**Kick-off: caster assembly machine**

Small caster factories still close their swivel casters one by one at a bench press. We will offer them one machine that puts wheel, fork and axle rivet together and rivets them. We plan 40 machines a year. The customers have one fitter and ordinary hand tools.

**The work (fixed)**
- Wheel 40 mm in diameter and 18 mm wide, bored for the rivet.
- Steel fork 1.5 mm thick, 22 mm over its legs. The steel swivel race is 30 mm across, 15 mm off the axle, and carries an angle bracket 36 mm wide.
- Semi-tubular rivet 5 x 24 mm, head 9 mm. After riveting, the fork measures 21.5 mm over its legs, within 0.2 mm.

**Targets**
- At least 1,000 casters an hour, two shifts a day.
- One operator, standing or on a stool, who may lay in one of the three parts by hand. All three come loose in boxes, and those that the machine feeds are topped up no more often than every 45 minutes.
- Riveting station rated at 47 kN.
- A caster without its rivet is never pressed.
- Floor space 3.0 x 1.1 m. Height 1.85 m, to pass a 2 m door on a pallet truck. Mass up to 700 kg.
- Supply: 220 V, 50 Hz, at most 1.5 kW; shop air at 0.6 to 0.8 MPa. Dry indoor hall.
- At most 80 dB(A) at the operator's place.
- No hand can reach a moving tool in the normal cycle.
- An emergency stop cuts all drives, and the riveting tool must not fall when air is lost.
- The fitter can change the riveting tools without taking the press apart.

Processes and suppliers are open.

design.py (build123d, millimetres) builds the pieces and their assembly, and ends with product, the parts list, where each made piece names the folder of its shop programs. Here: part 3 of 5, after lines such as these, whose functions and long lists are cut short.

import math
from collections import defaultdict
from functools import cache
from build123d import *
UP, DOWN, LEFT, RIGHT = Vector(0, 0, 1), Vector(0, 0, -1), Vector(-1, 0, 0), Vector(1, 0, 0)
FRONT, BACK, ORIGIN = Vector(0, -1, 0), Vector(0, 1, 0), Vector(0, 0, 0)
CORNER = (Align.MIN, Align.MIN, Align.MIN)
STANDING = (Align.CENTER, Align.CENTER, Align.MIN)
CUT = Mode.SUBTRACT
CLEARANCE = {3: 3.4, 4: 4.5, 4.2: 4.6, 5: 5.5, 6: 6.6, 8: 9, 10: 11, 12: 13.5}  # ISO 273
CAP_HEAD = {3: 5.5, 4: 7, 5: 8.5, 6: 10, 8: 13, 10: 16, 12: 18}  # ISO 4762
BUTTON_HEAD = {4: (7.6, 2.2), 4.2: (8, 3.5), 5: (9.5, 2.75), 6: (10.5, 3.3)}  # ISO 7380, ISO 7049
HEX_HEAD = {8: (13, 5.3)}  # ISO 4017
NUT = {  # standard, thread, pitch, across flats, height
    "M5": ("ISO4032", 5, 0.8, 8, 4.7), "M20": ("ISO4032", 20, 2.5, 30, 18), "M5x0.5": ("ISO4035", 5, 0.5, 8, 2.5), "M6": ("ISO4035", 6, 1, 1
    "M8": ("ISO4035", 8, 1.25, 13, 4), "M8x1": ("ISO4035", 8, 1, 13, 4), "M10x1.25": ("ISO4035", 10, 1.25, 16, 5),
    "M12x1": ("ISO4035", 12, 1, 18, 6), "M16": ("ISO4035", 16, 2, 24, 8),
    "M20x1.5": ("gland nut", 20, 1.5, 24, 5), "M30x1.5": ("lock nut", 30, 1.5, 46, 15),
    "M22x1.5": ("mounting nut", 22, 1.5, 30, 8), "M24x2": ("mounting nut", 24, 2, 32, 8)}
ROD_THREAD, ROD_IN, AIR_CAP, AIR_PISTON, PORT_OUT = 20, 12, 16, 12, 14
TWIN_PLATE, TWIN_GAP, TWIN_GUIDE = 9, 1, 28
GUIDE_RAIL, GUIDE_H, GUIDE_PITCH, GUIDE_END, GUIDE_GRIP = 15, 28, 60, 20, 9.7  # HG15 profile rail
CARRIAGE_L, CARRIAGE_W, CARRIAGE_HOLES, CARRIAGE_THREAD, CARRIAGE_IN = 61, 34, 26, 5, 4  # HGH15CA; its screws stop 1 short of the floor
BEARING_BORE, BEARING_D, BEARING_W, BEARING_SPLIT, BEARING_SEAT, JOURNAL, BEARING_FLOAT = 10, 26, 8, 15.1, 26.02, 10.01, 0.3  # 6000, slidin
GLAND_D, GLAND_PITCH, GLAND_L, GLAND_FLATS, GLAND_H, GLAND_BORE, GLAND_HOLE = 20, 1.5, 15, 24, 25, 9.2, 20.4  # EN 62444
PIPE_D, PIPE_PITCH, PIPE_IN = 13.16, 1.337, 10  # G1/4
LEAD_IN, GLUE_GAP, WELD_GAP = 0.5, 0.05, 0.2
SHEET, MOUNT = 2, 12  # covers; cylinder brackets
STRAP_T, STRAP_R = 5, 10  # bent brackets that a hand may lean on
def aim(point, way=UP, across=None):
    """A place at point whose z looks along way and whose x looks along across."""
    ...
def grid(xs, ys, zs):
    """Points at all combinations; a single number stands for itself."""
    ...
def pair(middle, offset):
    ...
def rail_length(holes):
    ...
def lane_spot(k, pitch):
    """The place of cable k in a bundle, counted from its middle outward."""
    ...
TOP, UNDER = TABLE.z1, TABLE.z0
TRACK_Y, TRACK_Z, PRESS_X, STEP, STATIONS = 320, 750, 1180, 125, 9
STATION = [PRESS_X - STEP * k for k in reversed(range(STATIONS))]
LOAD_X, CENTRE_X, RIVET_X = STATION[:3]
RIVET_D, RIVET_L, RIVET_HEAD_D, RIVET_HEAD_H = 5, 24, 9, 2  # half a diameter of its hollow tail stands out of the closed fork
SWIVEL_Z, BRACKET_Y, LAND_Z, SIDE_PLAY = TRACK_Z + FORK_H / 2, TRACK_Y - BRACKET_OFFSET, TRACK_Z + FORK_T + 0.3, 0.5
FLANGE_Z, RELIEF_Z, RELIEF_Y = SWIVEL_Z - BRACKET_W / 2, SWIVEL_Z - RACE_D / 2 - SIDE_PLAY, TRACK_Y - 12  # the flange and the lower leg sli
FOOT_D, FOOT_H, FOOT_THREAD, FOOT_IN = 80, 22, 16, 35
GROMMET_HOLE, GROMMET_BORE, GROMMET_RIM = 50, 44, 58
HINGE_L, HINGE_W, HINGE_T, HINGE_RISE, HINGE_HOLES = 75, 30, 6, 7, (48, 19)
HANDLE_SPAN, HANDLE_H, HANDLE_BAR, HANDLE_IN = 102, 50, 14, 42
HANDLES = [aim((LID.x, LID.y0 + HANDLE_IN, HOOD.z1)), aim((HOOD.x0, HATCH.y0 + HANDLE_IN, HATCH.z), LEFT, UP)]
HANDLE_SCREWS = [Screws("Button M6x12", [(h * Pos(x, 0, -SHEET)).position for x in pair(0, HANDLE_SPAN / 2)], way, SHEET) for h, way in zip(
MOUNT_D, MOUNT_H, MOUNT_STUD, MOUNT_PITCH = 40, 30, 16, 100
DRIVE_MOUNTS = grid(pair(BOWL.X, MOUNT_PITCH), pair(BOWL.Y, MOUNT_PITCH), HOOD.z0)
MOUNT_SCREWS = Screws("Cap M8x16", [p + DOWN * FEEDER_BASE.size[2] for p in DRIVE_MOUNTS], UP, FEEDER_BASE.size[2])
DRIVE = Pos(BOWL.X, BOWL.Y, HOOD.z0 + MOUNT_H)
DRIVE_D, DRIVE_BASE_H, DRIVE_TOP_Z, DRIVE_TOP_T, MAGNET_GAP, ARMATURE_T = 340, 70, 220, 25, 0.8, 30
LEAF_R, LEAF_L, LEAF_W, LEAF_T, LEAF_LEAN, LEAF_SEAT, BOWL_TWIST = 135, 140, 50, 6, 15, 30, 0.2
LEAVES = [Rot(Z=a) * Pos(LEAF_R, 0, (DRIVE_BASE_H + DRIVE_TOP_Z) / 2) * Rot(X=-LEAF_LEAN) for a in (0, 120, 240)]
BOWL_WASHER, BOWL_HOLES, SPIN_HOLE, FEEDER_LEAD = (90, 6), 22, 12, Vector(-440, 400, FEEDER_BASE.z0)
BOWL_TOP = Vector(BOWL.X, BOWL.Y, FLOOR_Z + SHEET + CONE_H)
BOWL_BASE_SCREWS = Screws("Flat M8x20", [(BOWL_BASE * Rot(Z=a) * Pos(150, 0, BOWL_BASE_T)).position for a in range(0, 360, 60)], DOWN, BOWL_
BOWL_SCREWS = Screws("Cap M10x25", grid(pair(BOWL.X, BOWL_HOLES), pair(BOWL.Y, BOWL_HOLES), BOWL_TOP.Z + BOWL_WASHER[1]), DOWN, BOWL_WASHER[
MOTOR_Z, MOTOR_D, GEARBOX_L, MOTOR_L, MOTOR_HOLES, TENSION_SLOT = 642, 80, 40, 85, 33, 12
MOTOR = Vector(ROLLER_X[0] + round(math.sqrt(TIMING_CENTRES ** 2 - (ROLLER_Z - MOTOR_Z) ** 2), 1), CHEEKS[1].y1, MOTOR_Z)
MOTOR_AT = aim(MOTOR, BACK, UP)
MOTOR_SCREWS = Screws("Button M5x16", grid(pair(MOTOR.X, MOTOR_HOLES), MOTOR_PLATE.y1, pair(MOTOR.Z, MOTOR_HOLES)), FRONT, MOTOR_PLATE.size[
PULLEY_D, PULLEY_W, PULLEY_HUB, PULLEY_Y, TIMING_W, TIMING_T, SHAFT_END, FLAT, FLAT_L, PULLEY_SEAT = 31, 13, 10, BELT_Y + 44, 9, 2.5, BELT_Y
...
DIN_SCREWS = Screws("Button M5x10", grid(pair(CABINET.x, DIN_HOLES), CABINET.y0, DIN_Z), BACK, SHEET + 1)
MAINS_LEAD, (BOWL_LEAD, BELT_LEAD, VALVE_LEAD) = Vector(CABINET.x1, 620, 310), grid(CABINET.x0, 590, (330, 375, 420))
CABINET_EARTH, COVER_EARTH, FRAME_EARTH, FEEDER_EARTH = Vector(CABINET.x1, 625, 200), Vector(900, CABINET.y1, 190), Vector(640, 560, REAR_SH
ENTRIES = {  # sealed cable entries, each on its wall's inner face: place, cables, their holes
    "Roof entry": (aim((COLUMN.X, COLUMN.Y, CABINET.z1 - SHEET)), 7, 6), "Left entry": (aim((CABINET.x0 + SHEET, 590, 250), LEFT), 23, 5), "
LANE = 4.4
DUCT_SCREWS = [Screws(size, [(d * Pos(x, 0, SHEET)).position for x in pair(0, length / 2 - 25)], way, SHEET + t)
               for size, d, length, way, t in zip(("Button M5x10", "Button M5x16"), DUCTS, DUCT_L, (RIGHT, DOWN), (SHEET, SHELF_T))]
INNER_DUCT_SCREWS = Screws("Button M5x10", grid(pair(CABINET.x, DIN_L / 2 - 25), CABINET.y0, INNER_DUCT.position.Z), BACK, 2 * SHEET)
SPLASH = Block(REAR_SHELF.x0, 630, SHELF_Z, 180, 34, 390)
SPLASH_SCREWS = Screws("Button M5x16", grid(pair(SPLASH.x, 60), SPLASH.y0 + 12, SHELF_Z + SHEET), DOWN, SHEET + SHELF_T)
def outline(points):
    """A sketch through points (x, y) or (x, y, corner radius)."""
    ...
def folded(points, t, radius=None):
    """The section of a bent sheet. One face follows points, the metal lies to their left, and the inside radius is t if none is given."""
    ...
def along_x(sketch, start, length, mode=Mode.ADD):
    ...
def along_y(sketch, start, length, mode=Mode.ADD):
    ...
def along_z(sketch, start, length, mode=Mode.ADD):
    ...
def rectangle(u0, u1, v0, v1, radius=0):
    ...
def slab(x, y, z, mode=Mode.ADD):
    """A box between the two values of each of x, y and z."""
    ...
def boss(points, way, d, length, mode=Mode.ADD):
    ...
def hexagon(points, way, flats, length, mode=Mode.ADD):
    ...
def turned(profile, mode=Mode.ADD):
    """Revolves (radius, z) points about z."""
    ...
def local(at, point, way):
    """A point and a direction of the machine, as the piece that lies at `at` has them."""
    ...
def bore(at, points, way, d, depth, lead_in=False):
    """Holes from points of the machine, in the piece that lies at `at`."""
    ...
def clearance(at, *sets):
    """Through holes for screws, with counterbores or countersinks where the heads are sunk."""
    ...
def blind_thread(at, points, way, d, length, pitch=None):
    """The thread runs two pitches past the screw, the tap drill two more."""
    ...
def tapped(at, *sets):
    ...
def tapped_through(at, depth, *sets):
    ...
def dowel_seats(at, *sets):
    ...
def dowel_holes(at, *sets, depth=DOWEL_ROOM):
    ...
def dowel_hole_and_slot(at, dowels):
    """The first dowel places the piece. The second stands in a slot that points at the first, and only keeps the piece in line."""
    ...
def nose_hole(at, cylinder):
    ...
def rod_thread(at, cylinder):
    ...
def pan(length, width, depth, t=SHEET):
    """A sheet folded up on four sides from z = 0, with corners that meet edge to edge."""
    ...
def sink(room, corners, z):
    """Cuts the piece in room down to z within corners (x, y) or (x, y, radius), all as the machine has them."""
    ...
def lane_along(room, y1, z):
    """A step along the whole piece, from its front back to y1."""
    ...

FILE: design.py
def make_flange_rail():
    with BuildPart() as p:
        Box(*FLANGE_RAIL.size, align=CORNER)
        clearance(FLANGE_RAIL.at, FLANGE_RAIL_SCREWS)
    return p.part


def make_wheel_fence():
    with BuildPart() as p:
        Box(*WHEEL_FENCE.size, align=CORNER)
        tapped(WHEEL_FENCE.at, CLIP_RAIL_SCREWS)
    return p.part


def make_fork_loader():
    """The flange slides in the channel and the lower leg on the ledge beside it; the right wall ends where the caster leaves."""
    r, (left, right) = LOADER, CHANNEL_X
    with BuildPart() as p:
        Box(*r.size, align=CORNER)
        sink(r, [(LAND_X, r.y0), (left, r.y0), (left, r.y1), (LAND_X, r.y1)], TRACK_Z)
        sink(r, [(left, r.y0), (right, r.y0), (right, BEAM.y0), (r.x1, BEAM.y0), (r.x1, r.y1), (left, r.y1)], FLANGE_Z)
        with BuildSketch(Pos(-r.x0, -r.y0)):
            SlotCenterPoint((PUSHER.position.X, r.y0), (PUSHER.position.X, PUSHER_Y), PUSHER_T + 2 * SIDE_PLAY)
        extrude(amount=r.size[2], mode=CUT)
        clearance(r.at, LOADER_SCREWS)
        dowel_holes(r.at, LOADER_DOWELS)
        tapped(r.at, EYE_PLATE_SCREWS)
    return p.part


def make_fork_pusher():
    face, foot = FORK.load.Y - PUSHER.position.Y, FORK.load.Z - FORK.width / 2 - PUSHER.position.Z
    low, high = BEAM.z1 + 2 - PUSHER.position.Z, LOADER.z1 - PUSHER.position.Z
    with BuildPart() as p:
        along_x(outline([(face - PUSHER_STEM, foot, 3), (face, foot), (face, low, 9), (PUSHER_HOOK * low, low), (PUSHER_HOOK * high, high, 1), (face - PUSHER_STEM, high, 6)]), -PUSHER_T / 2, PUSHER_T)
        clearance(PUSHER, PUSHER_SCREWS)
    return p.part


def make_fork_post():
    with BuildPart() as p:
        Box(*FORK_POST.size, align=CORNER)
        tapped_through(FORK_POST.at, MOUNT, FORK_SCREWS)
        tapped(FORK_POST.at, FORK_POST_SCREWS)
    return p.part


def make_fork_eye_plate():
    with BuildPart() as p:
        along_x(rectangle(0, EYE_PLATE.size[1], 0, EYE_PLATE.size[2], 3), 0, STRAP_T)
        clearance(EYE_PLATE.at, EYE_PLATE_SCREWS, WINDOW_EYE_SCREWS)
        bore(EYE_PLATE.at, FORK_EYES, LEFT, SENSOR_D + 0.4, STRAP_T)
    return p.part


def make_loader_shield():
    """It straddles the loader, between the hand and the comb and nozzle."""
    s, w, (left, right) = SHIELD, FORK_WINDOW, pair(LOADER.x, LOADER.size[0] / 2 + 1)
    corners = [(s.x0, s.z0), (left, s.z0), (left, w.z0), (w.x0, w.z0), (w.x0, w.z1), (w.x1, w.z1), (w.x1, w.z0), (right, w.z0), (right, s.z0), (s.x1, s.z0), (s.x1, s.z1), (s.x0, s.z1)]
    with BuildPart() as p:
        along_y(outline([(x - s.x0, z - s.z0, 1 if z == w.z0 else SHIELD_R) for x, z in corners]), 0, s.size[1])
        clearance(s.at, SHIELD_SCREWS)
    return p.part


def make_rail_clip():
    with BuildPart() as p:
        along_y(rectangle(0, CLIPS[0].size[0], 0, CLIPS[0].size[2], 3), 0, CLIPS[0].size[1])
        clearance(CLIPS[0].at, CLIP_SCREWS, CLIP_RAIL_SCREWS)
    return p.part


def comb_outline(pocket):
    half, seat, wall, tip = pocket / 2, TRACK_Y - COMB.y0, LOAD_X - POCKET_W / 2 - COMB.x0, FIRST_TOOTH_Y - COMB.y0
    with BuildSketch() as sketch:
        Rectangle(*COMB.size[:2], align=CORNER[:2])
        with Locations(*[(x - COMB.x0, seat) for x in STATION[:-1]]):
            Circle(half, mode=CUT)
            add(outline([(-half, 0), (-half, TOOTH_TAPER - seat), (-half - TOOTH_LEAD, -seat), (half + TOOTH_LEAD, -seat), (half, TOOTH_TAPER - seat), (half, 0)]), mode=CUT)
        add(outline([(0, 0), (wall + FIRST_LEAD, 0), (wall + FIRST_LEAD, tip + 6 * FIRST_LEAD), (wall - FIRST_LEAD, tip), (0, tip)]), mode=CUT)
    return sketch.sketch


def make_comb():
    with BuildPart() as p:
        along_z(comb_outline(POCKET_W), 0, COMB.size[2])
        clearance(COMB.at, COMB_SCREWS)
        dowel_hole_and_slot(COMB.at, BACKBONE_DOWELS[1])
    return p.part

def make_backbone():
    with BuildPart() as p:
        Box(*BACKBONE.size, align=CORNER)
        tapped(BACKBONE.at, BACKBONE_SCREWS, COMB_SCREWS)
        dowel_seats(BACKBONE.at, *BACKBONE_DOWELS)
    return p.part


def make_carrier():
    with BuildPart() as p:
        Box(*CARRIER.size, align=CORNER)
        clearance(CARRIER.at, CARRIER_SCREWS, BACKBONE_SCREWS)
        tapped(CARRIER.at, INDEX_LUG_SCREWS)
        dowel_holes(CARRIER.at, BACKBONE_DOWELS[0], depth=CARRIER.size[2])
    return p.part


def make_cross_plate():
    at = CROSS_PLATE.at
    with BuildPart() as p:
        Box(*CROSS_PLATE.size, align=CORNER)
        clearance(at, *CROSS_SCREWS, INDEX_MOUNT_SCREWS, BUFFER_MOUNT_SCREWS)
        tapped_through(at, CROSS_PLATE.size[2], INDEX_GUIDE.screws)
        tapped(at, ENGAGE_LUG_SCREWS)
    return p.part


def lug(room, screws, cylinder):
    with BuildPart() as p:
        Box(*room.size, align=CORNER)
        clearance(room.at, screws)
        bore(room.at, [cylinder.load], cylinder.way, cylinder.thread, min(room.size))
    return p.part


def mount(room, screws, cylinder):
    with BuildPart() as p:
        Box(*room.size, align=CORNER)
        nose_hole(room.at, cylinder)
        tapped(room.at, screws)
    return p.part


def make_engage_lug():
    return lug(ENGAGE_LUG, ENGAGE_LUG_SCREWS, ENGAGE)


def make_index_lug():
    return lug(INDEX_LUG, INDEX_LUG_SCREWS, INDEX)


def make_engage_mount():
    return mount(ENGAGE_MOUNT, ENGAGE_MOUNT_SCREWS, ENGAGE)


def make_index_mount():
    return mount(INDEX_MOUNT, INDEX_MOUNT_SCREWS, INDEX)


def make_buffer_mount():
    room = BUFFER_MOUNTS[0]
    with BuildPart() as p:
        Box(*room.size, align=CORNER)
        bore(room.at, [(room.x0, INDEX_Y, CARRIER.z)], RIGHT, BUFFER_D, MOUNT)
        tapped(room.at, BUFFER_MOUNT_SCREWS)
    return p.part


# ================================================================ escapement
def make_gate_post():
    with BuildPart() as p:
        Box(*GATE_POST.size, align=CORNER)
        tapped(GATE_POST.at, GATE_POST_SCREWS, GATE_SCREWS)
    return p.part


def make_gate_yoke():
    length, width, t = YOKE.size
    (left, right), neck = pair(length / 2, YOKE_ARM / 2), width - YOKE_HEAD
    with BuildPart() as p:
        along_z(outline([(left, 0, 4), (right, 0, 4), (right, neck, 8), (length, neck, 4), (length, width, 2), (0, width, 2), (0, neck, 4), (left, neck, 8)]), 0, t)
        clearance(YOKE.at, YOKE_SCREWS)
        bore(YOKE.at, [(GATE_PIN_AT.X, GATE_PIN_AT.Y, YOKE.z0)], UP, GATE_PIN_HOLE, t, lead_in=True)
    return p.part


def make_wheel_nest():
    r = WHEEL_NEST
    with BuildPart() as p:
        Box(*r.size, align=CORNER)
        sink(r, [(r.x0, WHEEL_NEST_Y), (r.x1, WHEEL_NEST_Y), (r.x1, r.y1), (r.x0, r.y1)], WHEEL_NEST_Z)
        clearance(r.at, WHEEL_NEST_SCREWS)
    return p.part


# ================================================================ uprights: they stand at the foot of their face, which looks along y
def make_front_upright():
    with BuildPart() as p:
        slab(pair(0, UPRIGHT_W / 2), (-UPRIGHT_T, 0), (UPRIGHT_T, FRONT_UPRIGHT_H))
        clearance(FRONT_UPRIGHT, HOLD_MOUNT_SCREWS, HOLD_STOP_SCREWS)
        tapped(FRONT_UPRIGHT, HOLD_GUIDE.screws)
    return p.part


def make_rear_upright():
    with BuildPart() as p:
        slab((UPRIGHT_T - UPRIGHT_W / 2, UPRIGHT_W / 2), (-UPRIGHT_T, 0), (UPRIGHT_T, REAR_UPRIGHT_H))
        tapped_through(REAR_UPRIGHT, UPRIGHT_T, BOOM_SCREWS)
        tapped(REAR_UPRIGHT, GUSSET_SCREWS)
    return p.part


def gusset(height, start, heel):
    toe = -UPRIGHT_T - GUSSET_W
    along_x(outline([(toe, UPRIGHT_T), (heel, UPRIGHT_T), (heel, height), (toe, height, GUSSET_R)]), start, UPRIGHT_T)


def make_front_gusset():
    with BuildPart() as p:
        gusset(FRONT_UPRIGHT_H, UPRIGHT_W / 2 - UPRIGHT_T, -UPRIGHT_T)
    return p.part


def make_rear_gusset():
    """It is screwed to the upright's edge; both are welded to the foot."""
    with BuildPart() as p:
        gusset(REAR_UPRIGHT_H, -UPRIGHT_W / 2, 0)
        clearance(REAR_UPRIGHT, GUSSET_SCREWS)
    return p.part


def make_upright_foot():
    with BuildPart() as p:
        slab(pair(0, UPRIGHT_W / 2), (-UPRIGHT_FOOT, 0), (0, UPRIGHT_T))
        bore(FRONT_UPRIGHT, UPRIGHT_SCREWS[0].points, DOWN, SETTING_HOLE, UPRIGHT_SCREWS[0].grip)
    return p.part


# ================================================================ station 1
def make_hold_mount():
    return mount(HOLD_MOUNT, HOLD_MOUNT_SCREWS, HOLD)


def make_hold_slide():
    with BuildPart() as p:
        Box(*HOLD_SLIDE.size, align=CORNER)
        clearance(HOLD_SLIDE.at, HOLD_SLIDE_SCREWS, ARM_SCREWS)
        rod_thread(HOLD_SLIDE.at, HOLD)
    return p.part


def make_hold_arm():
    t, length, height = ARM.size
    with BuildPart() as p:
        along_x(outline([(0, 0), (length, 0, 4), (length, ARM_NOSE, 4), (length - 40, ARM_NOSE, 10), (30, height, 10), (0, height)]), 0, t)
        tapped(ARM.at, ARM_SCREWS)
        clearance(ARM.at, PAD_SCREW)
    return p.part


def make_hold_pad():
    r, stem, top = PAD_D / 2, PAD_STEM / 2, ARM.z0 - PAD_Z
    with BuildPart() as p:
        turned([(0, 0), (r - 1, 0), (r, 1), (r, PAD_H - 6), (stem, PAD_H), (stem, top - LEAD_IN), (stem - LEAD_IN, top), (0, top)])
        boss([ORIGIN], UP, PIN_D + 2, PAD_HOLE, CUT)
        tapped(Pos(CENTRE_X, TRACK_Y, PAD_Z), PAD_SCREW)
    return p.part


def make_hold_stop():
    with BuildPart() as p:
        Box(*HOLD_STOP.size, align=CORNER)
        tapped(HOLD_STOP.at, HOLD_STOP_SCREWS)
        bore(HOLD_STOP.at, [(CENTRE_X, HOLD_SLIDE.y, HOLD_STOP.z1)], DOWN, HOLD_STOP_BOLT.d, HOLD_STOP.size[2])
    return p.part


def bar(d, length, start=0):
    """Round bar with both ends chamfered."""
    r, end = d / 2, start + length
    turned([(0, start), (r - LEAD_IN, start), (r, start + LEAD_IN), (r, end - LEAD_IN), (r - LEAD_IN, end), (0, end)])


def pillar(length):
    with BuildPart() as p:
        bar(PILLAR_D, length)
        for z, way in ((0, UP), (length, DOWN)):
            blind_thread(Pos(), [(0, 0, z)], way, PILLAR_SCREWS.d, PILLAR_SCREWS.length - PILLAR_SCREWS.grip)
    return p.part


def make_pillar():
    return pillar(PILLAR_L)


def make_lifter_pillar():
    return pillar(LIFT_PILLAR_L)


def make_hanger():
    with BuildPart() as p:
        Box(*HANGERS[0].size, align=CORNER)
        nose_hole(HANGERS[0].at, PIN)
        clearance(HANGERS[0].at, HANGER_SCREWS[0])
    return p.part


def make_pin_shank():
    with BuildPart() as p:
        bar(SHANK_D, SHANK_L)
        rod_thread(Pos(PIN.load), PIN)
        bore(Pos(), [(0, 0, SHANK_L)], DOWN, PIN_D, PIN_IN)
        bore(Pos(PIN.load), PIN_SCREWS[0].points, BACK, PIN_SCREWS[0].d, PIN_SCREWS[0].length + PIN_D / 2)
    return p.part


def make_centring_pin():
    r, top = (PIN_D - TOOL_PLAY) / 2, PIN_TIP_Z - PIN_Z
    with BuildPart() as p:
        turned([(0, 0), (r - LEAD_IN, 0), (r, LEAD_IN), (r, top - PIN_TAPER), (0.8, top), (0, top)])
    return p.part


# ================================================================ station 2
def make_hopper_half():
    """The right half, from the blade's middle at the hopper's underside."""
    skirt, wall = BLADE_T / 2 + BLADE_PLAY, HOPPER.size[0] / 2 - HOPPER_T
    with BuildPart() as p:
        along_y(folded([(wall, HOPPER.size[2]), (wall, HOPPER_KNEE - HOPPER.z0), (skirt, HOPPER_LIP - HOPPER.z0), (skirt, 0)], HOPPER_T), HOPPER_T - HOPPER.size[1] / 2, HOPPER.size[1] - 2 * HOPPER_T)
    return p.part


def hopper_end(at, screws, front):
    """An end wall with its foot; it stands on the table at the middle of its outer face, and the foot points to -y."""
    half, low, height = HOPPER.size[0] / 2, HOPPER_WALL + HOPPER_T - TOP, HOPPER.z1 - TOP
    with BuildPart() as p:
        along_x(folded([(-HOPPER_FOOT, 0), (HOPPER_T, 0), (HOPPER_T, low)], HOPPER_T), -HOPPER_LEG / 2, HOPPER_LEG)
        along_y(rectangle(-half, half, low - HOPPER_T, height, 2), 0, HOPPER_T)
        clearance(at, screws)
        if front:  # the nest fills the window but for its slot; the window's top edge wipes off rivets that don't hang
            slab(pair(0, BLADE_T / 2 + WELD_GAP), (0, HOPPER_T), (HOPPER_KNEE - TOP, SILL_Z + ROOF_GAP - TOP), CUT)
            tapped_through(at, HOPPER_T, NEST_SCREWS, ROOF_SCREWS, PARTING_SCREWS)
    return p.part


def make_hopper_front():
    return hopper_end(HOPPER_FRONT, HOPPER_SCREWS[0], True)


def make_hopper_back():
    return hopper_end(HOPPER_BACK, HOPPER_SCREWS[1], False)


def on_slope(points):
    """Points (y, z) of the machine, turned into a piece whose own y runs up the rivets' slope."""
    c, s = math.cos(math.radians(RIVET_SLOPE)), math.sin(math.radians(RIVET_SLOPE))
    return outline([(y * c + z * s, z * c - y * s) for y, z in points])


def make_lifter_blade():
    """Rivets drop into its slot by their shanks; at the top of its stroke they slide off into the nest."""
    foot = LIFT.load.Z - BLADE_Z
    with BuildPart() as p:
        along_x(on_slope([(0, 0), (0, foot), (BLADE_L, foot), (BLADE_L, BLADE_L * RISE)]), -BLADE_T / 2, BLADE_T)
        slab(pair(0, SLOT_W / 2), (-RIVET_L, 2 * BLADE_L), (-SLOT_DEPTH, 0), CUT)
        rod_thread(BLADE, LIFT)
    return p.part


def make_rivet_nest():
    heads, chin, foot, tongue = -HOPPER_T - NEST_SCREWS.grip, NEST_SCREWS.points[1].Z + 5 - SILL_Z, NEST_FOOT - SILL_Z, HOPPER_KNEE + WELD_GAP - SILL_Z
    with BuildPart() as p:
        along_x(on_slope([(0, 0), (-NEST_L, -NEST_L * RISE), (-NEST_L, chin), (heads, chin), (heads, foot), (-HOPPER_T, foot), (-HOPPER_T, tongue), (0, tongue)]), -BLADE_T / 2, BLADE_T)
        slab(pair(0, SLOT_W / 2), (-3 * NEST_L, 0), (-SLOT_DEPTH, 0), CUT)
        clearance(NEST, NEST_SCREWS)
        bore(NEST, [NEST_PROBE + LEFT], RIGHT, PROBE_D, BLADE_T / 2)
    return p.part


def make_nest_roof():
    run = NEST_L - HOPPER_T
    with BuildPart() as p:
        along_x(folded([(-run, -run * RISE), (0, 0), (0, ROOF_LEG)], ROOF_T), -BLADE_T / 2, BLADE_T)
        clearance(ROOF, ROOF_SCREWS)
    return p.part


def make_rivet_separator():
    """The notch's bevels push back the shank of the next rivet."""
    r, half = SEPARATOR, SLOT_W / 2
    with BuildPart() as p:
        Box(*r.size, align=CORNER)
        side = [(half, NOTCH_Y), (half, r.y1 - LEAD_IN), (half + LEAD_IN, r.y1)]
        sink(r, [*((HOPPER_X + x, y) for x, y in side), *((HOPPER_X - x, y) for x, y in reversed(side))], r.z0)
        clearance(r.at, SEPARATOR_SCREWS)
        bore(r.at, [PROBE + LEFT], RIGHT, PROBE_D, r.x1 - PROBE.X + 1)
    return p.part


def make_boom():
    with BuildPart() as p:
        Box(*BOOM.size, align=CORNER)
        clearance(BOOM.at, BOOM_SCREWS, PICK_MOUNT_SCREWS)
        tapped(BOOM.at, PICK_GUIDE.screws, BOOM_END_SCREWS)
    return p.part


def make_boom_end():
    with BuildPart() as p:
        along_y(rectangle(0, BOOM_END.size[0], 0, BOOM_END.size[2], 3), 0, MOUNT)
        clearance(BOOM_END.at, BOOM_END_SCREWS)
        bore(BOOM_END.at, [PICK_BUFFER], BACK, BUFFER_D, MOUNT)
        bore(BOOM_END.at, [PICK_STOP], BACK, PICK_STOP_BOLT.d, MOUNT)
    return p.part


def make_pick_mount():
    with BuildPart() as p:
        add(mount(PICK_MOUNT, PICK_MOUNT_SCREWS, PICK))
        bore(PICK_MOUNT.at, [HOME_BUFFER], BACK, BUFFER_D, MOUNT)
    return p.part


def make_saddle():
    with BuildPart() as p:
        Box(*SADDLE.size, align=CORNER)
        clearance(SADDLE.at, SADDLE_SCREWS)
        tapped(SADDLE.at, INSERT_GUIDE.screws, INSERT_MOUNT_SCREWS)
        rod_thread(SADDLE.at, PICK)
    return p.part


def make_insert_mount():
    with BuildPart() as p:
        Box(*INSERT_MOUNT.size, align=CORNER)
        nose_hole(INSERT_MOUNT.at, INSERT)
        clearance(INSERT_MOUNT.at, INSERT_MOUNT_SCREWS)
    return p.part


def make_insert_slide():
    with BuildPart() as p:
        Box(*INSERT_SLIDE.size, align=CORNER)
        clearance(INSERT_SLIDE.at, INSERT_SLIDE_SCREWS)
        tapped(INSERT_SLIDE.at, HEAD_PLATE_SCREWS)
        rod_thread(INSERT_SLIDE.at, INSERT)
    return p.part


def make_head_plate():
    with BuildPart() as p:
        Box(*HEAD_PLATE.size, align=CORNER)
        clearance(HEAD_PLATE.at, HEAD_PLATE_SCREWS, HEAD_PILLAR_SCREWS)
    return p.part


def make_head_block():
    with BuildPart() as p:
        Box(*HEAD_BLOCK.size, align=CORNER)
        clearance(HEAD_BLOCK.at, HEAD_BLOCK_SCREWS, NOZZLE_SCREWS)
        bore(HEAD_BLOCK.at, [PUSH.seat], DOWN, PUSH.nose, HEAD_BLOCK.size[2])
    return p.part


def make_nozzle():
    """The ring magnet, behind a wall that spares it the blows, draws the rivet's head into the pocket, which centres it."""
    r, top, pocket, wall = NOZZLE_D / 2, HEAD_BLOCK.z0 - NOZZLE.position.Z, HEAD_POCKET / 2, (MAGNET_BORE + 0.5) / 2
    with BuildPart() as p:
        turned([(pocket + LEAD_IN, 0), (NOZZLE_TIP / 2, 0), (NOZZLE_TIP / 2, NOZZLE_NECK), (r, NOZZLE_CONE), (r, top - LEAD_IN), (r - LEAD_IN, top), (NOZZLE_BORE / 2, top), (NOZZLE_BORE / 2, MAGNET_Z),
                (wall, MAGNET_Z), (wall, RIVET_HEAD_H), (pocket, RIVET_HEAD_H), (pocket, LEAD_IN)])
        tapped(NOZZLE, NOZZLE_SCREWS)
    return p.part


def make_insertion_rod():
    r, tip, top = PUSH_ROD_D / 2, PIN_D / 2, PUSH.load.Z - NOZZLE.position.Z - PUSH_BACK
    with BuildPart() as p:
        turned([(0, 0), (tip - LEAD_IN, 0), (tip, LEAD_IN), (tip, PUSH_TIP_L), (r, PUSH_TIP_L + 2), (r, top - LEAD_IN), (r - LEAD_IN, top), (0, top)])
        rod_thread(NOZZLE * Pos(Z=PUSH_BACK), PUSH)
    return p.part


# ================================================================ press
def press_plate(room):
    along_z(rectangle(0, PRESS_L, 0, PRESS_W, 10), 0, room.size[2])


def make_press_base():
    at, t = PRESS_BASE.at, PRESS_BASE.size[2]
    with BuildPart() as p:
        press_plate(PRESS_BASE)
        bore(at, POSTS, DOWN, POST_THREAD, t)
        bore(at, POSTS, DOWN, POST_PILOT, POST_PILOT_L + 1, lead_in=True)
        dowel_seats(at, PRESS_DOWELS, ANVIL_DOWELS)
        bore(at, [KNOCK_OUT], UP, KNOCK_OUT_D, PRESS_BASE.z1 - UNDER)
        clearance(at, PRESS_SCREWS, ANVIL_BLOCK_SCREWS)
        tapped(at, PRESS_EYE_SCREWS)
    return p.part


def make_platen():
    with BuildPart() as p:
        press_plate(PLATEN)
        bore(PLATEN.at, CLAMP_HOLES, DOWN, CLEARANCE[8], CROWN.z1 - PLATEN.z0)
        bore(PLATEN.at, HOUSINGS, DOWN, HOUSING_D, PLATEN.size[2], lead_in=True)
        bore(PLATEN.at, [(PRESS_X, TRACK_Y, PLATEN.z1)], DOWN, STUD_D + 0.5, PLATEN.size[2], lead_in=True)
    return p.part


def make_crown():
    with BuildPart() as p:
        press_plate(CROWN)
        bore(CROWN.at, grid(POST_X, POST_Y, CROWN.z0), UP, POST_THREAD + POST_PLAY, CROWN.size[2], lead_in=True)
        bore(CROWN.at, [(PRESS_X, TRACK_Y, CROWN.z0)], UP, COUPLING_D + 4, CROWN.size[2], lead_in=True)
        bore(CROWN.at, CLAMP_HOLES, DOWN, CLEARANCE[8], CROWN.size[2])
        clearance(CROWN.at, BOOSTER_SCREWS)
    return p.part


def post():
    """30 f7; a pilot places its foot, and the thread runs into a relief."""
    r, pilot, neck, top, under = POST_D / 2, (POST_PILOT - TOOL_PLAY) / 2, POST_THREAD / 2, CROWN.z0 - PRESS_BASE.z1, -POST_PILOT_L - POST_RELIEF
    with BuildPart() as p:
        turned([(0, -POST_FOOT), (neck - 1.5, -POST_FOOT), (neck, 1.5 - POST_FOOT), (neck, under), (POST_NECK / 2, under), (POST_NECK / 2, -POST_PILOT_L), (pilot - LEAD_IN, -POST_PILOT_L), (pilot, LEAD_IN - POST_PILOT_L),
                (pilot, 0), (r - POST_EDGE, 0), (r, POST_EDGE), (r, top - POST_EDGE), (r - POST_EDGE, top), (neck, top), (neck, top + POST_HEAD - 1.5), (neck - 1.5, top + POST_HEAD), (0, top + POST_HEAD)])
    return p.part


def make_press_post():
    with BuildPart() as p:
        add(post())
        for side in (-1, 1):
            slab(sorted((side * POST_FLATS / 2, side * POST_D)), pair(0, POST_D), POST_FLATS_Z, CUT)
    return p.part


def make_bush_housing():
    r, inner, (rim, t) = (HOUSING_D - GLUE_GAP) / 2, BUSH_D / 2, HOUSING_RIM
    with BuildPart() as p:
        turned([(inner, -HOUSING_L), (r - 1, -HOUSING_L), (r, 2 - HOUSING_L), (r, 0), (rim / 2, 0), (rim / 2, t - LEAD_IN), (rim / 2 - LEAD_IN, t), (inner + LEAD_IN, t), (inner, t - LEAD_IN)])
    return p.part


def make_guide_bush():
    r, inner, top = (BUSH_D - GLUE_GAP) / 2, (POST_D + BUSH_PLAY) / 2, HOUSING_RIM[1]
    with BuildPart() as p:
        turned([(inner, LEAD_IN - HOUSING_L), (inner + LEAD_IN, -HOUSING_L), (r - LEAD_IN, -HOUSING_L), (r, 1 - HOUSING_L), (r, top), (inner + LEAD_IN, top), (inner, top - LEAD_IN)])
    return p.part


def make_anvil_block():
    """It carries on the track's section, so the caster lies square on its flange and leg."""
    at, width, (lead, angle) = ANVIL_BLOCK.at, ANVIL_BLOCK.size[1], ANVIL_LEAD
    with BuildPart() as p:
        Box(*ANVIL_BLOCK.size, align=CORNER)
        lane_along(ANVIL_BLOCK, RELIEF_Y, RELIEF_Z - ANVIL_DROP)
        lane_along(ANVIL_BLOCK, LEG_RAIL.y0 + ANVIL_DROP, FLANGE_Z - ANVIL_DROP)
        entry = p.faces().sort_by(Axis.X)[0]
        chamfer(entry.edges().filter_by(lambda e: 0 < e.center().Y < width and e.center().Z > 0), lead, lead / math.tan(math.radians(angle)), reference=entry)
        bore(at, [(PRESS_X, TRACK_Y, ANVIL_BLOCK.z1)], DOWN, TOOL_D, TOOL_IN, lead_in=True)
        dowel_holes(at, ANVIL_DOWELS)
        bore(at, [KNOCK_OUT], UP, KNOCK_OUT_D, TRACK_Z - UNDER)
        bore(at, [ANVIL_SCREW.points[0] + BACK * 4], FRONT, ANVIL_SCREW.d, 4 + ANVIL_SCREW.length + 2)
        bore(at, [ANVIL_SCREW.points[0] + BACK * 4], BACK, CLEARANCE[8], width / 2)
        tapped(at, ANVIL_BLOCK_SCREWS, *CHUTE_SCREWS)
    return p.part


def anvil(groove):
    r = (TOOL_D - TOOL_PLAY) / 2
    with BuildPart() as p:
        turned([(0, 0), (r - LEAD_IN, 0), (r, LEAD_IN), (r, TOOL_IN - 0.7), (r - 2, TOOL_IN), *groove, (0, TOOL_IN)])
    return p.part


def make_anvil():
    """Its pip opens the rivet's hollow tail, and the groove rolls it over and back against the fork's leg."""
    pip, rim, ball = math.radians(PIP_ANGLE), math.radians(RIM_ANGLE), CURL_BALL / 2
    inner, outer = (CURL_R + side * (ball * math.tan(a / 2) + CURL_DEPTH / math.tan(a)) for side, a in ((-1, pip), (1, rim)))
    point = (outer - inner) / (1 / math.tan(pip) + 1 / math.tan(rim))
    return anvil([(outer, TOOL_IN), (inner + point / math.tan(pip), TOOL_IN - point, ball), (inner, TOOL_IN)])


def make_punch():
    r, head, top = (TOOL_D - TOOL_PLAY) / 2, HEAD_POCKET / 2, PLATEN.z0 - HOLDER_L + TOOL_IN - PUNCH_Z
    with BuildPart() as p:
        turned([(0, PUNCH_RECESS), (head, PUNCH_RECESS), (head, PUNCH_LEAD), (head + PUNCH_LEAD, 0), (PUNCH_TIP / 2, 0), (r, 12), (r, top - 1), (r - 1, top), (0, top)])
    return p.part

def make_punch_holder():
    with BuildPart() as p:
        bar(HOLDER_D, HOLDER_L)
        bore(Pos(), [ORIGIN], UP, TOOL_D, TOOL_IN, lead_in=True)
        blind_thread(Pos(), [(0, 0, HOLDER_L)], DOWN, STUD_D, STUD_IN)
        boss([(0, -HOLDER_D / 2, TOOL_IN / 2)], BACK, PUNCH_SCREW.d, HOLDER_D / 2, CUT)
        boss([(0, HOLDER_D / 2, HOLDER_L / 2)], FRONT, TOMMY_D, TOMMY_IN, CUT)
    return p.part


def make_ram_coupling():
    with BuildPart() as p:
        bar(COUPLING_D, COUPLING_L)
        blind_thread(Pos(), [ORIGIN], UP, STUD_D, STUD_IN)
        blind_thread(Pos(), [(0, 0, COUPLING_L)], DOWN, RAM_THREAD, RAM_IN, RAM_PITCH)
        boss([(0, COUPLING_D / 2, STUD_IN)], FRONT, TOMMY_D, TOMMY_IN, CUT)
    return p.part


def make_press_eye_bracket():
    width, foot, height = PRESS_EYE.size
    with BuildPart() as p:
        along_x(folded([(0, height), (0, 0), (foot, 0)], STRAP_T, STRAP_R), 0, width)
        clearance(PRESS_EYE.at, PRESS_EYE_SCREWS)
        for eye, d in ((WHEEL_EYE, SENSOR_D), (RIVET_EYE, RIVET_EYE_D)):
            bore(PRESS_EYE.at, [eye], BACK, d + 0.4, STRAP_T)
    return p.part


def make_probe_bracket():
    width, length, height = PROBE_BRACKET.size
    with BuildPart() as p:
        along_x(folded([(length, height), (0, height), (0, 0)], STRAP_T, STRAP_R), 0, width)
        clearance(PROBE_BRACKET.at, PROBE_BRACKET_SCREWS)
        bore(PROBE_BRACKET.at, [CHECK_PROBE], UP, CHECK_PROBE_D + 0.4, SENSOR_L)
    return p.part


# ================================================================ take-out
def make_chute():
    """The floor and the front wall; the brake can't fold two walls this high, so the rear one is welded on"""
    half = CHUTE_W / 2
    with BuildPart() as p:
        along_x(folded([(-half, 3 * SHEET), (-half, 0), (half - SHEET, 0)], SHEET), 0, CHUTE_L)
        along_y(outline([(0, 3 * SHEET), (CHUTE_L, 3 * SHEET), *CHUTE_WALL[2:]]), -half, SHEET)
        clearance(CHUTE, CHUTE_SCREWS[0], STRIPPER_SCREWS[0], OUT_MOUNT_SCREWS[0])
        bore(CHUTE, LINER_SCREWS.points, LINER_SCREWS.way, CLEARANCE[LINER_SCREWS.d], LINER_SCREWS.grip)
    return p.part


def make_chute_wall():
    with BuildPart() as p:
        along_y(outline(CHUTE_WALL), CHUTE_W / 2 - SHEET, SHEET)
        bore(CHUTE, [CHUTE_GROMMET], BACK, GROMMET_HOLE, SHEET)
        clearance(CHUTE, CHUTE_SCREWS[1], STRIPPER_SCREWS[1], OUT_MOUNT_SCREWS[1])
    return p.part


def make_chute_liner():
    """Polyethylene of the ultra-high-molecular grade, as sold for wear strips."""
    with BuildPart() as p:
        Box(*LINER, align=STANDING)
        clearance(LINER_AT, LINER_SCREWS)
    return p.part


def make_stripper():
    with BuildPart() as p:
        Box(*STRIPPER.size, align=CORNER)
        bore(STRIPPER.at, [(STRIPPER.x0, OUT_Y, OUT_Z)], RIGHT, PULLER_D + 2, MOUNT)
        tapped(STRIPPER.at, *STRIPPER_SCREWS)
    return p.part


def make_take_out_mount():
    with BuildPart() as p:
        Box(*OUT_MOUNT.size, align=CORNER)
        bore(OUT_MOUNT.at, [(OUT_MOUNT.x0, OUT_Y, OUT_Z)], RIGHT, OUT_ROD + 3, MOUNT)
        clearance(OUT_MOUNT.at, OUT_SCREWS)
        tapped(OUT_MOUNT.at, *OUT_MOUNT_SCREWS)
    return p.part


def make_puller():
    with BuildPart() as p:
        bar(PULLER_D, PULLER_L)
        boss([ORIGIN], UP, MAGNET_D + 0.1, MAGNET_T, CUT)
        blind_thread(Pos(), [(0, 0, PULLER_L)], DOWN, OUT_ROD, OUT_ROD)
    return p.part


# ================================================================ screen and cabinet: a box's own z runs from its front to its open back
def box_place(box):
    return aim((box.x0, box.y0, box.z1), BACK)


def make_screen_box():
    at, (length, depth, height) = box_place(DESK), DESK.size
    with BuildPart() as p:
        pan(length, height, depth)
        middle = (at.inverse() * SCREEN).position
        along_z(rectangle(*pair(middle.X, SCREEN_BODY[0] / 2 + 0.5), *pair(middle.Y, SCREEN_BODY[1] / 2 + 0.5)), 0, SHEET, CUT)
        bore(at, BUTTONS, BACK, BUTTON_HOLE, SHEET)
        bore(at, [LAMP], DOWN, BUTTON_HOLE, SHEET)
        bore(at, [(COLUMN.X, COLUMN.Y, DESK.z0)], UP, COLUMN_D - 2 * COLUMN_WALL, SHEET)
        clearance(at, DESK_SCREWS, *DESK_COVER_SCREWS)
    return p.part


def make_doubler():
    length, width, t = DOUBLER.size
    with BuildPart() as p:
        along_z(rectangle(0, length, 0, width, 4), 0, t)
        bore(DOUBLER.at, [(COLUMN.X, COLUMN.Y, DOUBLER.z0)], UP, COLUMN_D - 2 * COLUMN_WALL, t)
        clearance(DOUBLER.at, DESK_SCREWS)
    return p.part


def cover_place(box):
    return Pos(box.x, box.y1, box.z)


def box_cover(box, screws, earth=None):
    half, height = box.size[0] / 2 - SHEET, box.size[2] - 2 * SHEET - 1
    with BuildPart() as p:
        along_z(folded([(half, -COVER_LIP), (half, 0), (-half, 0), (-half, -COVER_LIP)], SHEET), -height / 2, height)
        tapped_through(cover_place(box), SHEET, *screws)
        if earth is not None:
            bore(cover_place(box), [earth], FRONT, CLEARANCE[6], SHEET)
    return p.part


def make_screen_box_cover():
    return box_cover(DESK, DESK_COVER_SCREWS)


def make_column():
    with BuildPart() as p:
        with BuildSketch():
            Circle(COLUMN_D / 2)
            Circle(COLUMN_D / 2 - COLUMN_WALL, mode=CUT)
        extrude(amount=DESK.z0 - TOP - 2 * COLLAR_T)
    return p.part


def make_column_flange():
    with BuildPart() as p:
        Cylinder(COLLAR_D / 2, COLLAR_T, align=STANDING)
        Hole(COLUMN_D / 2 - COLUMN_WALL)
        clearance(Pos(COLUMN), COLUMN_SCREWS)
    return p.part


def make_cabinet():
    """Its four corners are welded shut."""
    at, (length, depth, height) = box_place(CABINET), CABINET.size
    with BuildPart() as p:
        pan(length, height, depth)
        clearance(at, CABINET_SCREWS, DIN_SCREWS, DUCT_SCREWS[0], INNER_DUCT_SCREWS, *CABINET_COVER_SCREWS)
        bore(at, [MAINS_LEAD], LEFT, GLAND_HOLE, SHEET)
        bore(at, [BOWL_LEAD, BELT_LEAD, VALVE_LEAD], RIGHT, GLAND_HOLE, SHEET)
        bore(at, [CABINET_EARTH], LEFT, CLEARANCE[6], SHEET)
        for place, *_ in ENTRIES.values():
            bore(at, [place.position], Plane(place).z_dir, GROMMET_HOLE, SHEET)
    return p.part


def make_cabinet_cover():
    return box_cover(CABINET, CABINET_COVER_SCREWS, COVER_EARTH)


def make_rear_panel():
    length, foot, height = SPLASH.size
    with BuildPart() as p:
        along_x(folded([(0, 0), (foot, 0), (foot, height)], SHEET), 0, length)
        clearance(SPLASH.at, SPLASH_SCREWS)
    return p.part


# ================================================================ bought parts
@cache
def make_screw(name):
    kind, _, thread = name.split()
    d, length = (float(v) for v in thread.lstrip("M").split("x"))
    with BuildPart() as p:
        boss([ORIGIN], DOWN, d, length)
        if kind == "Cap":
            bar(CAP_HEAD[d], d)
            hexagon([(0, 0, d)], DOWN, 0.8 * d, d / 2, CUT)
        elif kind == "Hex":
            hexagon([ORIGIN], UP, *HEX_HEAD[d])
        elif kind == "Flat":
            turned([(0, 0), (1.12 * d, 0), (d / 2, -0.62 * d), (0, -0.62 * d)])
        elif kind != "Set":
            head, height = BUTTON_HEAD[d]
            turned([(0, 0), (head / 2, 0), (head / 2, height / 4), (head / 4, height), (0, height)])
    return p.part


@cache
def make_nut(name):
    _, d, _, flats, height = NUT[name.split()[1]]
    with BuildPart() as p:
        hexagon([ORIGIN], UP, flats, height)
        Hole(d / 2)
    return p.part


def ring(outside, inside, height):
    with BuildPart() as p:
        Cylinder(outside / 2, height, align=STANDING)
        if inside:
            Hole(inside / 2)
    return p.part


def make_foot(height):
    r, stem = FOOT_D / 2, FOOT_THREAD / 2
    with BuildPart() as p:
        turned([(0, 0), (r, 0), (r, 7, 3), (stem + 6, FOOT_H), (stem + 4, FOOT_H + 8), (stem, FOOT_H + 8), (stem, height), (0, height)])
    return p.part


def make_grommet(wall, inner=GROMMET_BORE / 2):
    with BuildPart() as p:
        hole, rim = GROMMET_HOLE / 2, GROMMET_RIM / 2
        turned([(inner, -3), (rim, -3, 1), (rim, 0), (hole, 0), (hole, wall), (rim, wall), (rim, wall + 3, 1), (inner, wall + 3)])
    return p.part


def make_entry(name):
    """A membrane is pierced for each cable and closes round it; the holes are drawn all of one size"""
    _, count, d = ENTRIES[name]
    with BuildPart() as p:
        add(make_grommet(SHEET, 0))
        boss([lane_spot(k, LANE) + DOWN * 3 for k in range(count)], UP, d, SHEET + 6, CUT)
    return p.part


def make_hinge_leaf(side):
    """side 1 is the fixed leaf, with the pin and the outer knuckles; side -1 swings."""
    third, knuckle, axis = HINGE_L / 6, HINGE_RISE - 0.5, lambda x: [(x, 0, HINGE_RISE)]
    with BuildPart() as p:
        along_z(rectangle(*pair(0, HINGE_L / 2), *sorted((side * HINGE_RISE, side * HINGE_W)), 3), 0, HINGE_T)
        for x0, x1 in ((-HINGE_L / 2, -third - 0.2), (third + 0.2, HINGE_L / 2)) if side > 0 else ((-third, third),):
            boss(axis(x0), RIGHT, 2 * knuckle, x1 - x0)
            slab((x0, x1), sorted((0, side * 2 * HINGE_T)), (0.5, HINGE_T))
        boss(axis(-HINGE_L / 2), RIGHT, 5 if side > 0 else 5.1, HINGE_L, Mode.ADD if side > 0 else CUT)
        boss(grid(pair(0, HINGE_HOLES[0] / 2), side * HINGE_HOLES[1], 0), UP, CLEARANCE[5], HINGE_T, CUT)
    return p.part


def make_handle():
    outer, inner = (HANDLE_SPAN + HANDLE_BAR) / 2, (HANDLE_SPAN - HANDLE_BAR) / 2
    with BuildPart() as p:
        along_y(outline([(-outer, 0), (-inner, 0), (-inner, HANDLE_H - HANDLE_BAR, 6), (inner, HANDLE_H - HANDLE_BAR, 6), (inner, 0), (outer, 0), (outer, HANDLE_H, 16), (-outer, HANDLE_H, 16)]), -HANDLE_BAR / 2, HANDLE_BAR)
        fillet([e for e in p.edges() if abs(e.center().Y) > 1 and e.center().Z > 1], 3)
        tapped(HANDLES[0], HANDLE_SCREWS[0])
    return p.part


def make_rubber_mount():
    with BuildPart() as p:
        Cylinder(MOUNT_D / 2, MOUNT_H, align=STANDING)
        boss([(0, 0, MOUNT_H)], UP, MOUNT_SCREWS.d, MOUNT_STUD)
        tapped(Pos(DRIVE_MOUNTS[0]), MOUNT_SCREWS)
    return p.part


def leaf_seats(end):
    """The lugs that the leaf packs are clamped to, at their lower (-1) or upper (1) end."""
    with Locations(*[leaf * Pos(0, end * (LEAF_T + LEAF_SEAT) / 2, end * (LEAF_L / 2 + 2)) for leaf in LEAVES]):
        Box(LEAF_W, LEAF_SEAT, 44)


def make_drive_base():
    with BuildPart() as p:
        turned([(0, 0), (DRIVE_D / 2, 0), (DRIVE_D / 2, DRIVE_BASE_H, 6), (0, DRIVE_BASE_H)])
        leaf_seats(-1)
        boss(grid(pair(0, MOUNT_PITCH), pair(0, MOUNT_PITCH), 0), UP, MOUNT_SCREWS.d, MOUNT_STUD + 4, CUT)
    return p.part


def make_drive_coil():
    height = DRIVE_TOP_Z - ARMATURE_T - MAGNET_GAP - DRIVE_BASE_H
    with BuildPart() as p:
        Box(130, 60, height, align=STANDING)
        along_z(rectangle(-45, 45, -55, 55, 20), 30, height - 40)
    return p.part


def make_drive_leaf():
    with BuildPart() as p:
        Box(LEAF_W, LEAF_T, LEAF_L)
    return p.part


def make_drive_top():
    with BuildPart() as p:
        boss([(0, 0, DRIVE_TOP_Z)], UP, DRIVE_D, DRIVE_TOP_T)
        boss([(0, 0, DRIVE_TOP_Z)], UP, BOWL_WASHER[0], BOWL_TOP.Z - SHEET - DRIVE.position.Z - DRIVE_TOP_Z)
        slab(pair(0, 65), pair(0, 30), (DRIVE_TOP_Z - ARMATURE_T, DRIVE_TOP_Z))
        leaf_seats(1)
        tapped(DRIVE, BOWL_SCREWS, BOWL_BASE_SCREWS)
    return p.part


def make_belt(span, wheel, t, width):
    with BuildPart() as p:
        with BuildSketch():
            SlotCenterPoint((span / 2, 0), (0, 0), wheel + 2 * t)
            SlotCenterPoint((span / 2, 0), (0, 0), wheel, mode=CUT)
        extrude(amount=width / 2, both=True)
    return p.part


def make_pulley():
    r, rim = PULLEY_D / 2, PULLEY_D / 2 + 2.5
    with BuildPart() as p:
        turned([(BEARING_BORE / 2, 0), (rim, 0), (rim, 1), (r, 1), (r, PULLEY_W - 1), (rim, PULLEY_W - 1), (rim, PULLEY_W), (11, PULLEY_W), (11, PULLEY_W + PULLEY_HUB), (BEARING_BORE / 2, PULLEY_W + PULLEY_HUB)])
        boss([(0, 0, PULLEY_W + PULLEY_HUB / 2)], RIGHT, PULLEY_SCREWS.d, rim, CUT)
    return p.part


def make_gearmotor():
    r, end = MOTOR_D / 2 - 1, -GEARBOX_L - MOTOR_L
    with BuildPart() as p:
        along_z(rectangle(*pair(0, MOTOR_D / 2), *pair(0, MOTOR_D / 2), 5), -GEARBOX_L, GEARBOX_L)
        turned([(0, -GEARBOX_L), (0, end), (14, end), (16, end + 2), (r, end + 2, 4), (r, end + 20), (r - 0.5, end + 20.5), (r, end + 21), (r, -GEARBOX_L)])  # the end shield, with its bearing's boss and its seam
        boss(grid(pair(0, 20), pair(0, 20), end), UP, 8, 5, CUT)
        boss([ORIGIN], DOWN, BEARING_BORE + 0.1, GEARBOX_L / 2, CUT)
        tapped(MOTOR_AT, MOTOR_SCREWS)
    return p.part


def make_motor_shaft():
    end, r = SHAFT_END - MOTOR.Y, BEARING_BORE / 2
    with BuildPart() as p:
        bar(BEARING_BORE, end + GEARBOX_L / 2, -GEARBOX_L / 2)
        slab((r - FLAT, r), (-r, r), (end - FLAT_L, end), CUT)
    return p.part


def make_gland():
    with BuildPart() as p:
        turned([(0, -GLAND_L), (GLAND_D / 2, -GLAND_L), (GLAND_D / 2, 0), (11, 0), (11, GLAND_H, 5), (0, GLAND_H)])
        hexagon([ORIGIN, UP * 9], UP, GLAND_FLATS, 6)
        Hole(GLAND_BORE / 2)
    return p.part


def make_sensor():
    return ring(SENSOR_D, 0, SENSOR_L)


def make_buffer():
    return ring(BUFFER_D, 0, BUFFER_L)  # its plunger stands out 10 when nothing presses it


def make_guide_rail(holes):
    half = GUIDE_RAIL / 2
    with BuildPart() as p:
        side = [(half, 0), (half, 5), (half - 2, 7), (half - 2, 9), (half, 11), (half, GUIDE_RAIL)]
        along_x(outline([*side, *[(-y, z) for y, z in reversed(side)]]), 0, rail_length(holes))
        spots = grid([GUIDE_END + k * GUIDE_PITCH for k in range(holes)], 0, GUIDE_GRIP)
        boss(spots, DOWN, CLEARANCE[4], GUIDE_GRIP, CUT)
        boss(spots, UP, 7.5, GUIDE_RAIL, CUT)
    return p.part


def make_carriage():
    half = GUIDE_RAIL / 2 + 0.03
    with BuildPart() as p:
        slab(pair(0, CARRIAGE_L / 2 - 11), pair(0, CARRIAGE_W / 2), (4.3, GUIDE_H))
        slab(pair(0, CARRIAGE_L / 2), pair(0, CARRIAGE_W / 2 - 0.5), (4.3, GUIDE_H - 1))
        side = [(half, 0), (half, 5), (half - 2, 7), (half - 2, 9), (half, 11), (half, GUIDE_RAIL + 0.03)]
        along_x(outline([*side, *[(-y, z) for y, z in reversed(side)]]), -CARRIAGE_L, 2 * CARRIAGE_L, CUT)
        boss(grid(*[pair(0, CARRIAGE_HOLES / 2)] * 2, GUIDE_H), DOWN, 4, CARRIAGE_THREAD, CUT)
    return p.part


def flow_controls(points, way):
    boss(points, way, 9, PORT_OUT)
    hexagon(points, way, 12, 5)


def make_barrel(c):
    """With its flow controls and the rail of its two reed switches."""
    r, cap = c.d / 2, c.d / 2 + 1
    with BuildPart() as p:
        turned([(0, -c.length), (cap - 1, -c.length), (cap, 1 - c.length), (cap, AIR_CAP - c.length), (r, AIR_CAP - c.length), (r, -AIR_CAP), (cap, -AIR_CAP), (cap, 0), (c.nose / 2, 0), (c.nose / 2, c.nose_l), (0, c.nose_l)])
        flow_controls(grid(r, 0, (-AIR_CAP / 2, AIR_CAP / 2 - c.length)), RIGHT)
        slab((r - 1, r + 6), pair(0, 3), (AIR_CAP + 2 - c.length, -AIR_CAP - 2))
        boss([(0, 0, AIR_CAP - c.length)], UP, c.bore, c.stroke + AIR_PISTON, CUT)
        boss([(0, 0, AIR_CAP - c.length)], UP, c.rod_d + 0.06, c.length + c.nose_l, CUT)
    return p.part


def make_piston(c):
    with BuildPart() as p:
        boss([(0, 0, AIR_CAP - c.length)], UP, c.bore - 0.06, AIR_PISTON)
        boss([(0, 0, AIR_CAP - c.length)], UP, c.rod_d, c.length - AIR_CAP + c.end - ROD_THREAD)
        boss([(0, 0, c.end)], DOWN, c.thread, ROD_THREAD)
    return p.part


def make_twin_body(c, screws):
    axes = grid(pair(0, c.span / 2), 0, 0)
    with BuildPart() as p:
        along_z(rectangle(*pair(0, c.width / 2), *pair(0, c.t / 2), 2), -c.length, c.length)
        boss(axes, DOWN, c.rod_d + 0.06, TWIN_GUIDE, CUT)
        boss([a + DOWN * TWIN_GUIDE for a in axes], DOWN, c.bore, c.stroke + AIR_PISTON, CUT)
        for port in c.ports:
            root, way = local(c.barrel_at, port - c.side * PORT_OUT, c.side)
            flow_controls([root], way)
        clearance(c.barrel_at, screws)
    return p.part


def make_twin_piston(c, screws):
    axes, length = grid(pair(0, c.span / 2), 0, -TWIN_PLATE), TWIN_GAP + TWIN_GUIDE + c.stroke
    with BuildPart() as p:
        slab(pair(0, c.width / 2), pair(0, c.t / 2 - 0.5), (-TWIN_PLATE, 0))
        boss(axes, DOWN, c.rod_d, length)
        boss([a + DOWN * length for a in axes], DOWN, c.bore - 0.06, AIR_PISTON)
        tapped(c.rod_at, screws)
    return p.part


def make_take_out_cylinder():
    length, width, height = OUT_BODY.size
    with BuildPart() as p:
        along_x(rectangle(0, width, 0, height, 2), 0, length)
        boss([(0, width / 2, height / 2)], RIGHT, OUT_ROD + 0.06, length / 2, CUT)
        boss([(13, width / 2, height / 2)], RIGHT, OUT_BORE, OUT_STROKE + AIR_PISTON, CUT)
        flow_controls(grid((20, length - 10), width, height / 2), BACK)
        tapped(OUT_BODY.at, OUT_SCREWS)
    return p.part


def make_take_out_piston():
    length = OUT_BODY.x0 + 13 + OUT_STROKE - (PULLER_X + PULLER_L - OUT_ROD)
    with BuildPart() as p:
        Cylinder(OUT_ROD / 2, length, align=STANDING)
        boss([(0, 0, length)], UP, OUT_BORE - 0.06, AIR_PISTON)
    return p.part


def make_booster_body():
    """Flange, oil cylinder and deck. The plunger's chamber stands on the deck, inside the front barrel."""
    half, side, nose, chamber = FLANGE_W / 2, NOSE_W / 2, -BARREL_OFFSET - NOSE_W / 2, (0, -BARREL_OFFSET, DECK_Z + 15)
    with BuildPart() as p:
        along_z(rectangle(-half, half, -half, half, 8), 0, FLANGE_T)
        Cylinder(OIL_D / 2, DECK_Z, align=STANDING)
        along_z(rectangle(-half, half, -half, half, 8), DECK_Z, DECK_T)
        along_z(outline([(-side, -half), (-side, nose + NOSE_FACET), (NOSE_FACET - side, nose), (side - NOSE_FACET, nose), (side, nose + NOSE_FACET), (side, -half)]), DECK_Z, DECK_T)
        boss([(0, -BARREL_OFFSET, BARREL_Z)], UP, 70, CHAMBER_H)
        boss([ORIGIN], UP, RAM_ROD + SEAL_GAP, DECK_Z, CUT)
        boss([(0, 0, DECK_Z - 10)], DOWN, RAM_BORE, RAM_PISTON + PRESS_STROKE, CUT)
        boss([chamber], UP, PLUNGER_D + SEAL_GAP, BARREL_L, CUT)
        boss([Vector(chamber) + UP * OIL_WAY / 2], BACK, OIL_WAY - 2, BARREL_OFFSET, CUT)
        boss([(0, 0, DECK_Z - 10)], UP, OIL_WAY, DECK_T + 10, CUT)
        flow_controls([(-half, 40, DECK_Z + DECK_T / 2)], LEFT)
        boss([LIFT_PORT], RIGHT, PIPE_D, PIPE_IN + 3, CUT)
        tapped(BOOSTER, BOOSTER_SCREWS)
    return p.part


def make_check_valve():
    with BuildPart() as p:
        boss([ORIGIN], DOWN, PIPE_D, PIPE_IN)
        hexagon([ORIGIN], UP, CHECK_FLATS, CHECK_L / 4)
        bar(CHECK_FLATS - 1, CHECK_L)
        boss([(0, 0, CHECK_L / 2)], RIGHT, 9, CHECK_FLATS)
    return p.part


def make_booster_barrel():
    return ring(BARREL_D, BARREL_BORE, BARREL_L)


def make_intensifier_cap():
    with BuildPart() as p:
        boss([ORIGIN], DOWN, BARREL_BORE, CAP_IN)
        bar(BARREL_BORE - 15, CAP_T / 2)
    return p.part


def make_reservoir_cap():
    with BuildPart() as p:
        boss([ORIGIN], DOWN, BARREL_BORE, CAP_IN)
        along_z(rectangle(*pair(0, BARREL_D / 2 + 2), *pair(0, BARREL_D / 2 + 2), 12), 0, CAP_T)
        boss(grid(*[pair(0, STAY_PITCH)] * 2, 0), UP, STAY_D, CAP_T, CUT)
    return p.part


def make_booster_stay():
    with BuildPart() as p:
        Cylinder(STAY_D / 2, BARREL_L + CAP_T + FITTING_H, align=STANDING)
        hexagon([(0, 0, BARREL_L + CAP_T)], UP, 24, 22)
    return p.part


def make_booster_fitting():
    with BuildPart() as p:
        hexagon([ORIGIN], UP, 27, 10)
        turned([(0, 0), (11, 0), (11, FITTING_H, 6), (0, FITTING_H)])
        boss([(0, 0, FITTING_H - 14)], LEFT, 15, 30)
    return p.part


def make_booster_ram():
    top = DECK_Z - 10
    with BuildPart() as p:
        boss([(0, 0, top)], DOWN, RAM_BORE - SEAL_GAP, RAM_PISTON)
        boss([(0, 0, top)], DOWN, RAM_ROD, top - RAM_TIP - RAM_THREAD_L)
        boss([(0, 0, RAM_TIP)], UP, RAM_THREAD, RAM_THREAD_L)
    return p.part


def make_intensifier_piston():
    with BuildPart() as p:
        boss([ORIGIN], DOWN, BARREL_BORE - SEAL_GAP, PISTON_T)
        boss([ORIGIN], DOWN, PLUNGER_D, BARREL_L - CAP_IN - CHAMBER_H + 20)
    return p.part


def make_screen():
    with BuildPart() as p:
        along_z(rectangle(*pair(0, BEZEL[0] / 2), *pair(0, BEZEL[1] / 2), 4), 0, BEZEL[2])
        slab(pair(0, SCREEN_BODY[0] / 2), pair(0, SCREEN_BODY[1] / 2), (-SCREEN_BODY[2], 0))
        slab(pair(0, DISPLAY[0] / 2), pair(0, DISPLAY[1] / 2), (BEZEL[2] - 2, BEZEL[2]), CUT)
    return p.part


def make_display():
    with BuildPart() as p:
        slab(pair(0, DISPLAY[0] / 2), pair(0, DISPLAY[1] / 2), (BEZEL[2] - 2, BEZEL[2] - 0.5))
    return p.part


def make_screen_clip():
    with BuildPart() as p:
        slab(pair(0, 8), (0, 4), (-24, 0))
        boss([(0, 5, 0)], DOWN, 6, 24)
    return p.part


def make_button(head=24, height=13, knob=False):
    with BuildPart() as p:
        turned([(0, -BUTTON_BACK), (BUTTON_D / 2, -BUTTON_BACK), (BUTTON_D / 2, 0), (15, 0), (15, 7, 2), (10, 7), (10, height - 5), (head / 2, height - 5), (head / 2, height, 3), (0, height)])
        if knob:
            slab(pair(0, 3), pair(0, head / 2 - 1), (height, height + 10))
    return p.part
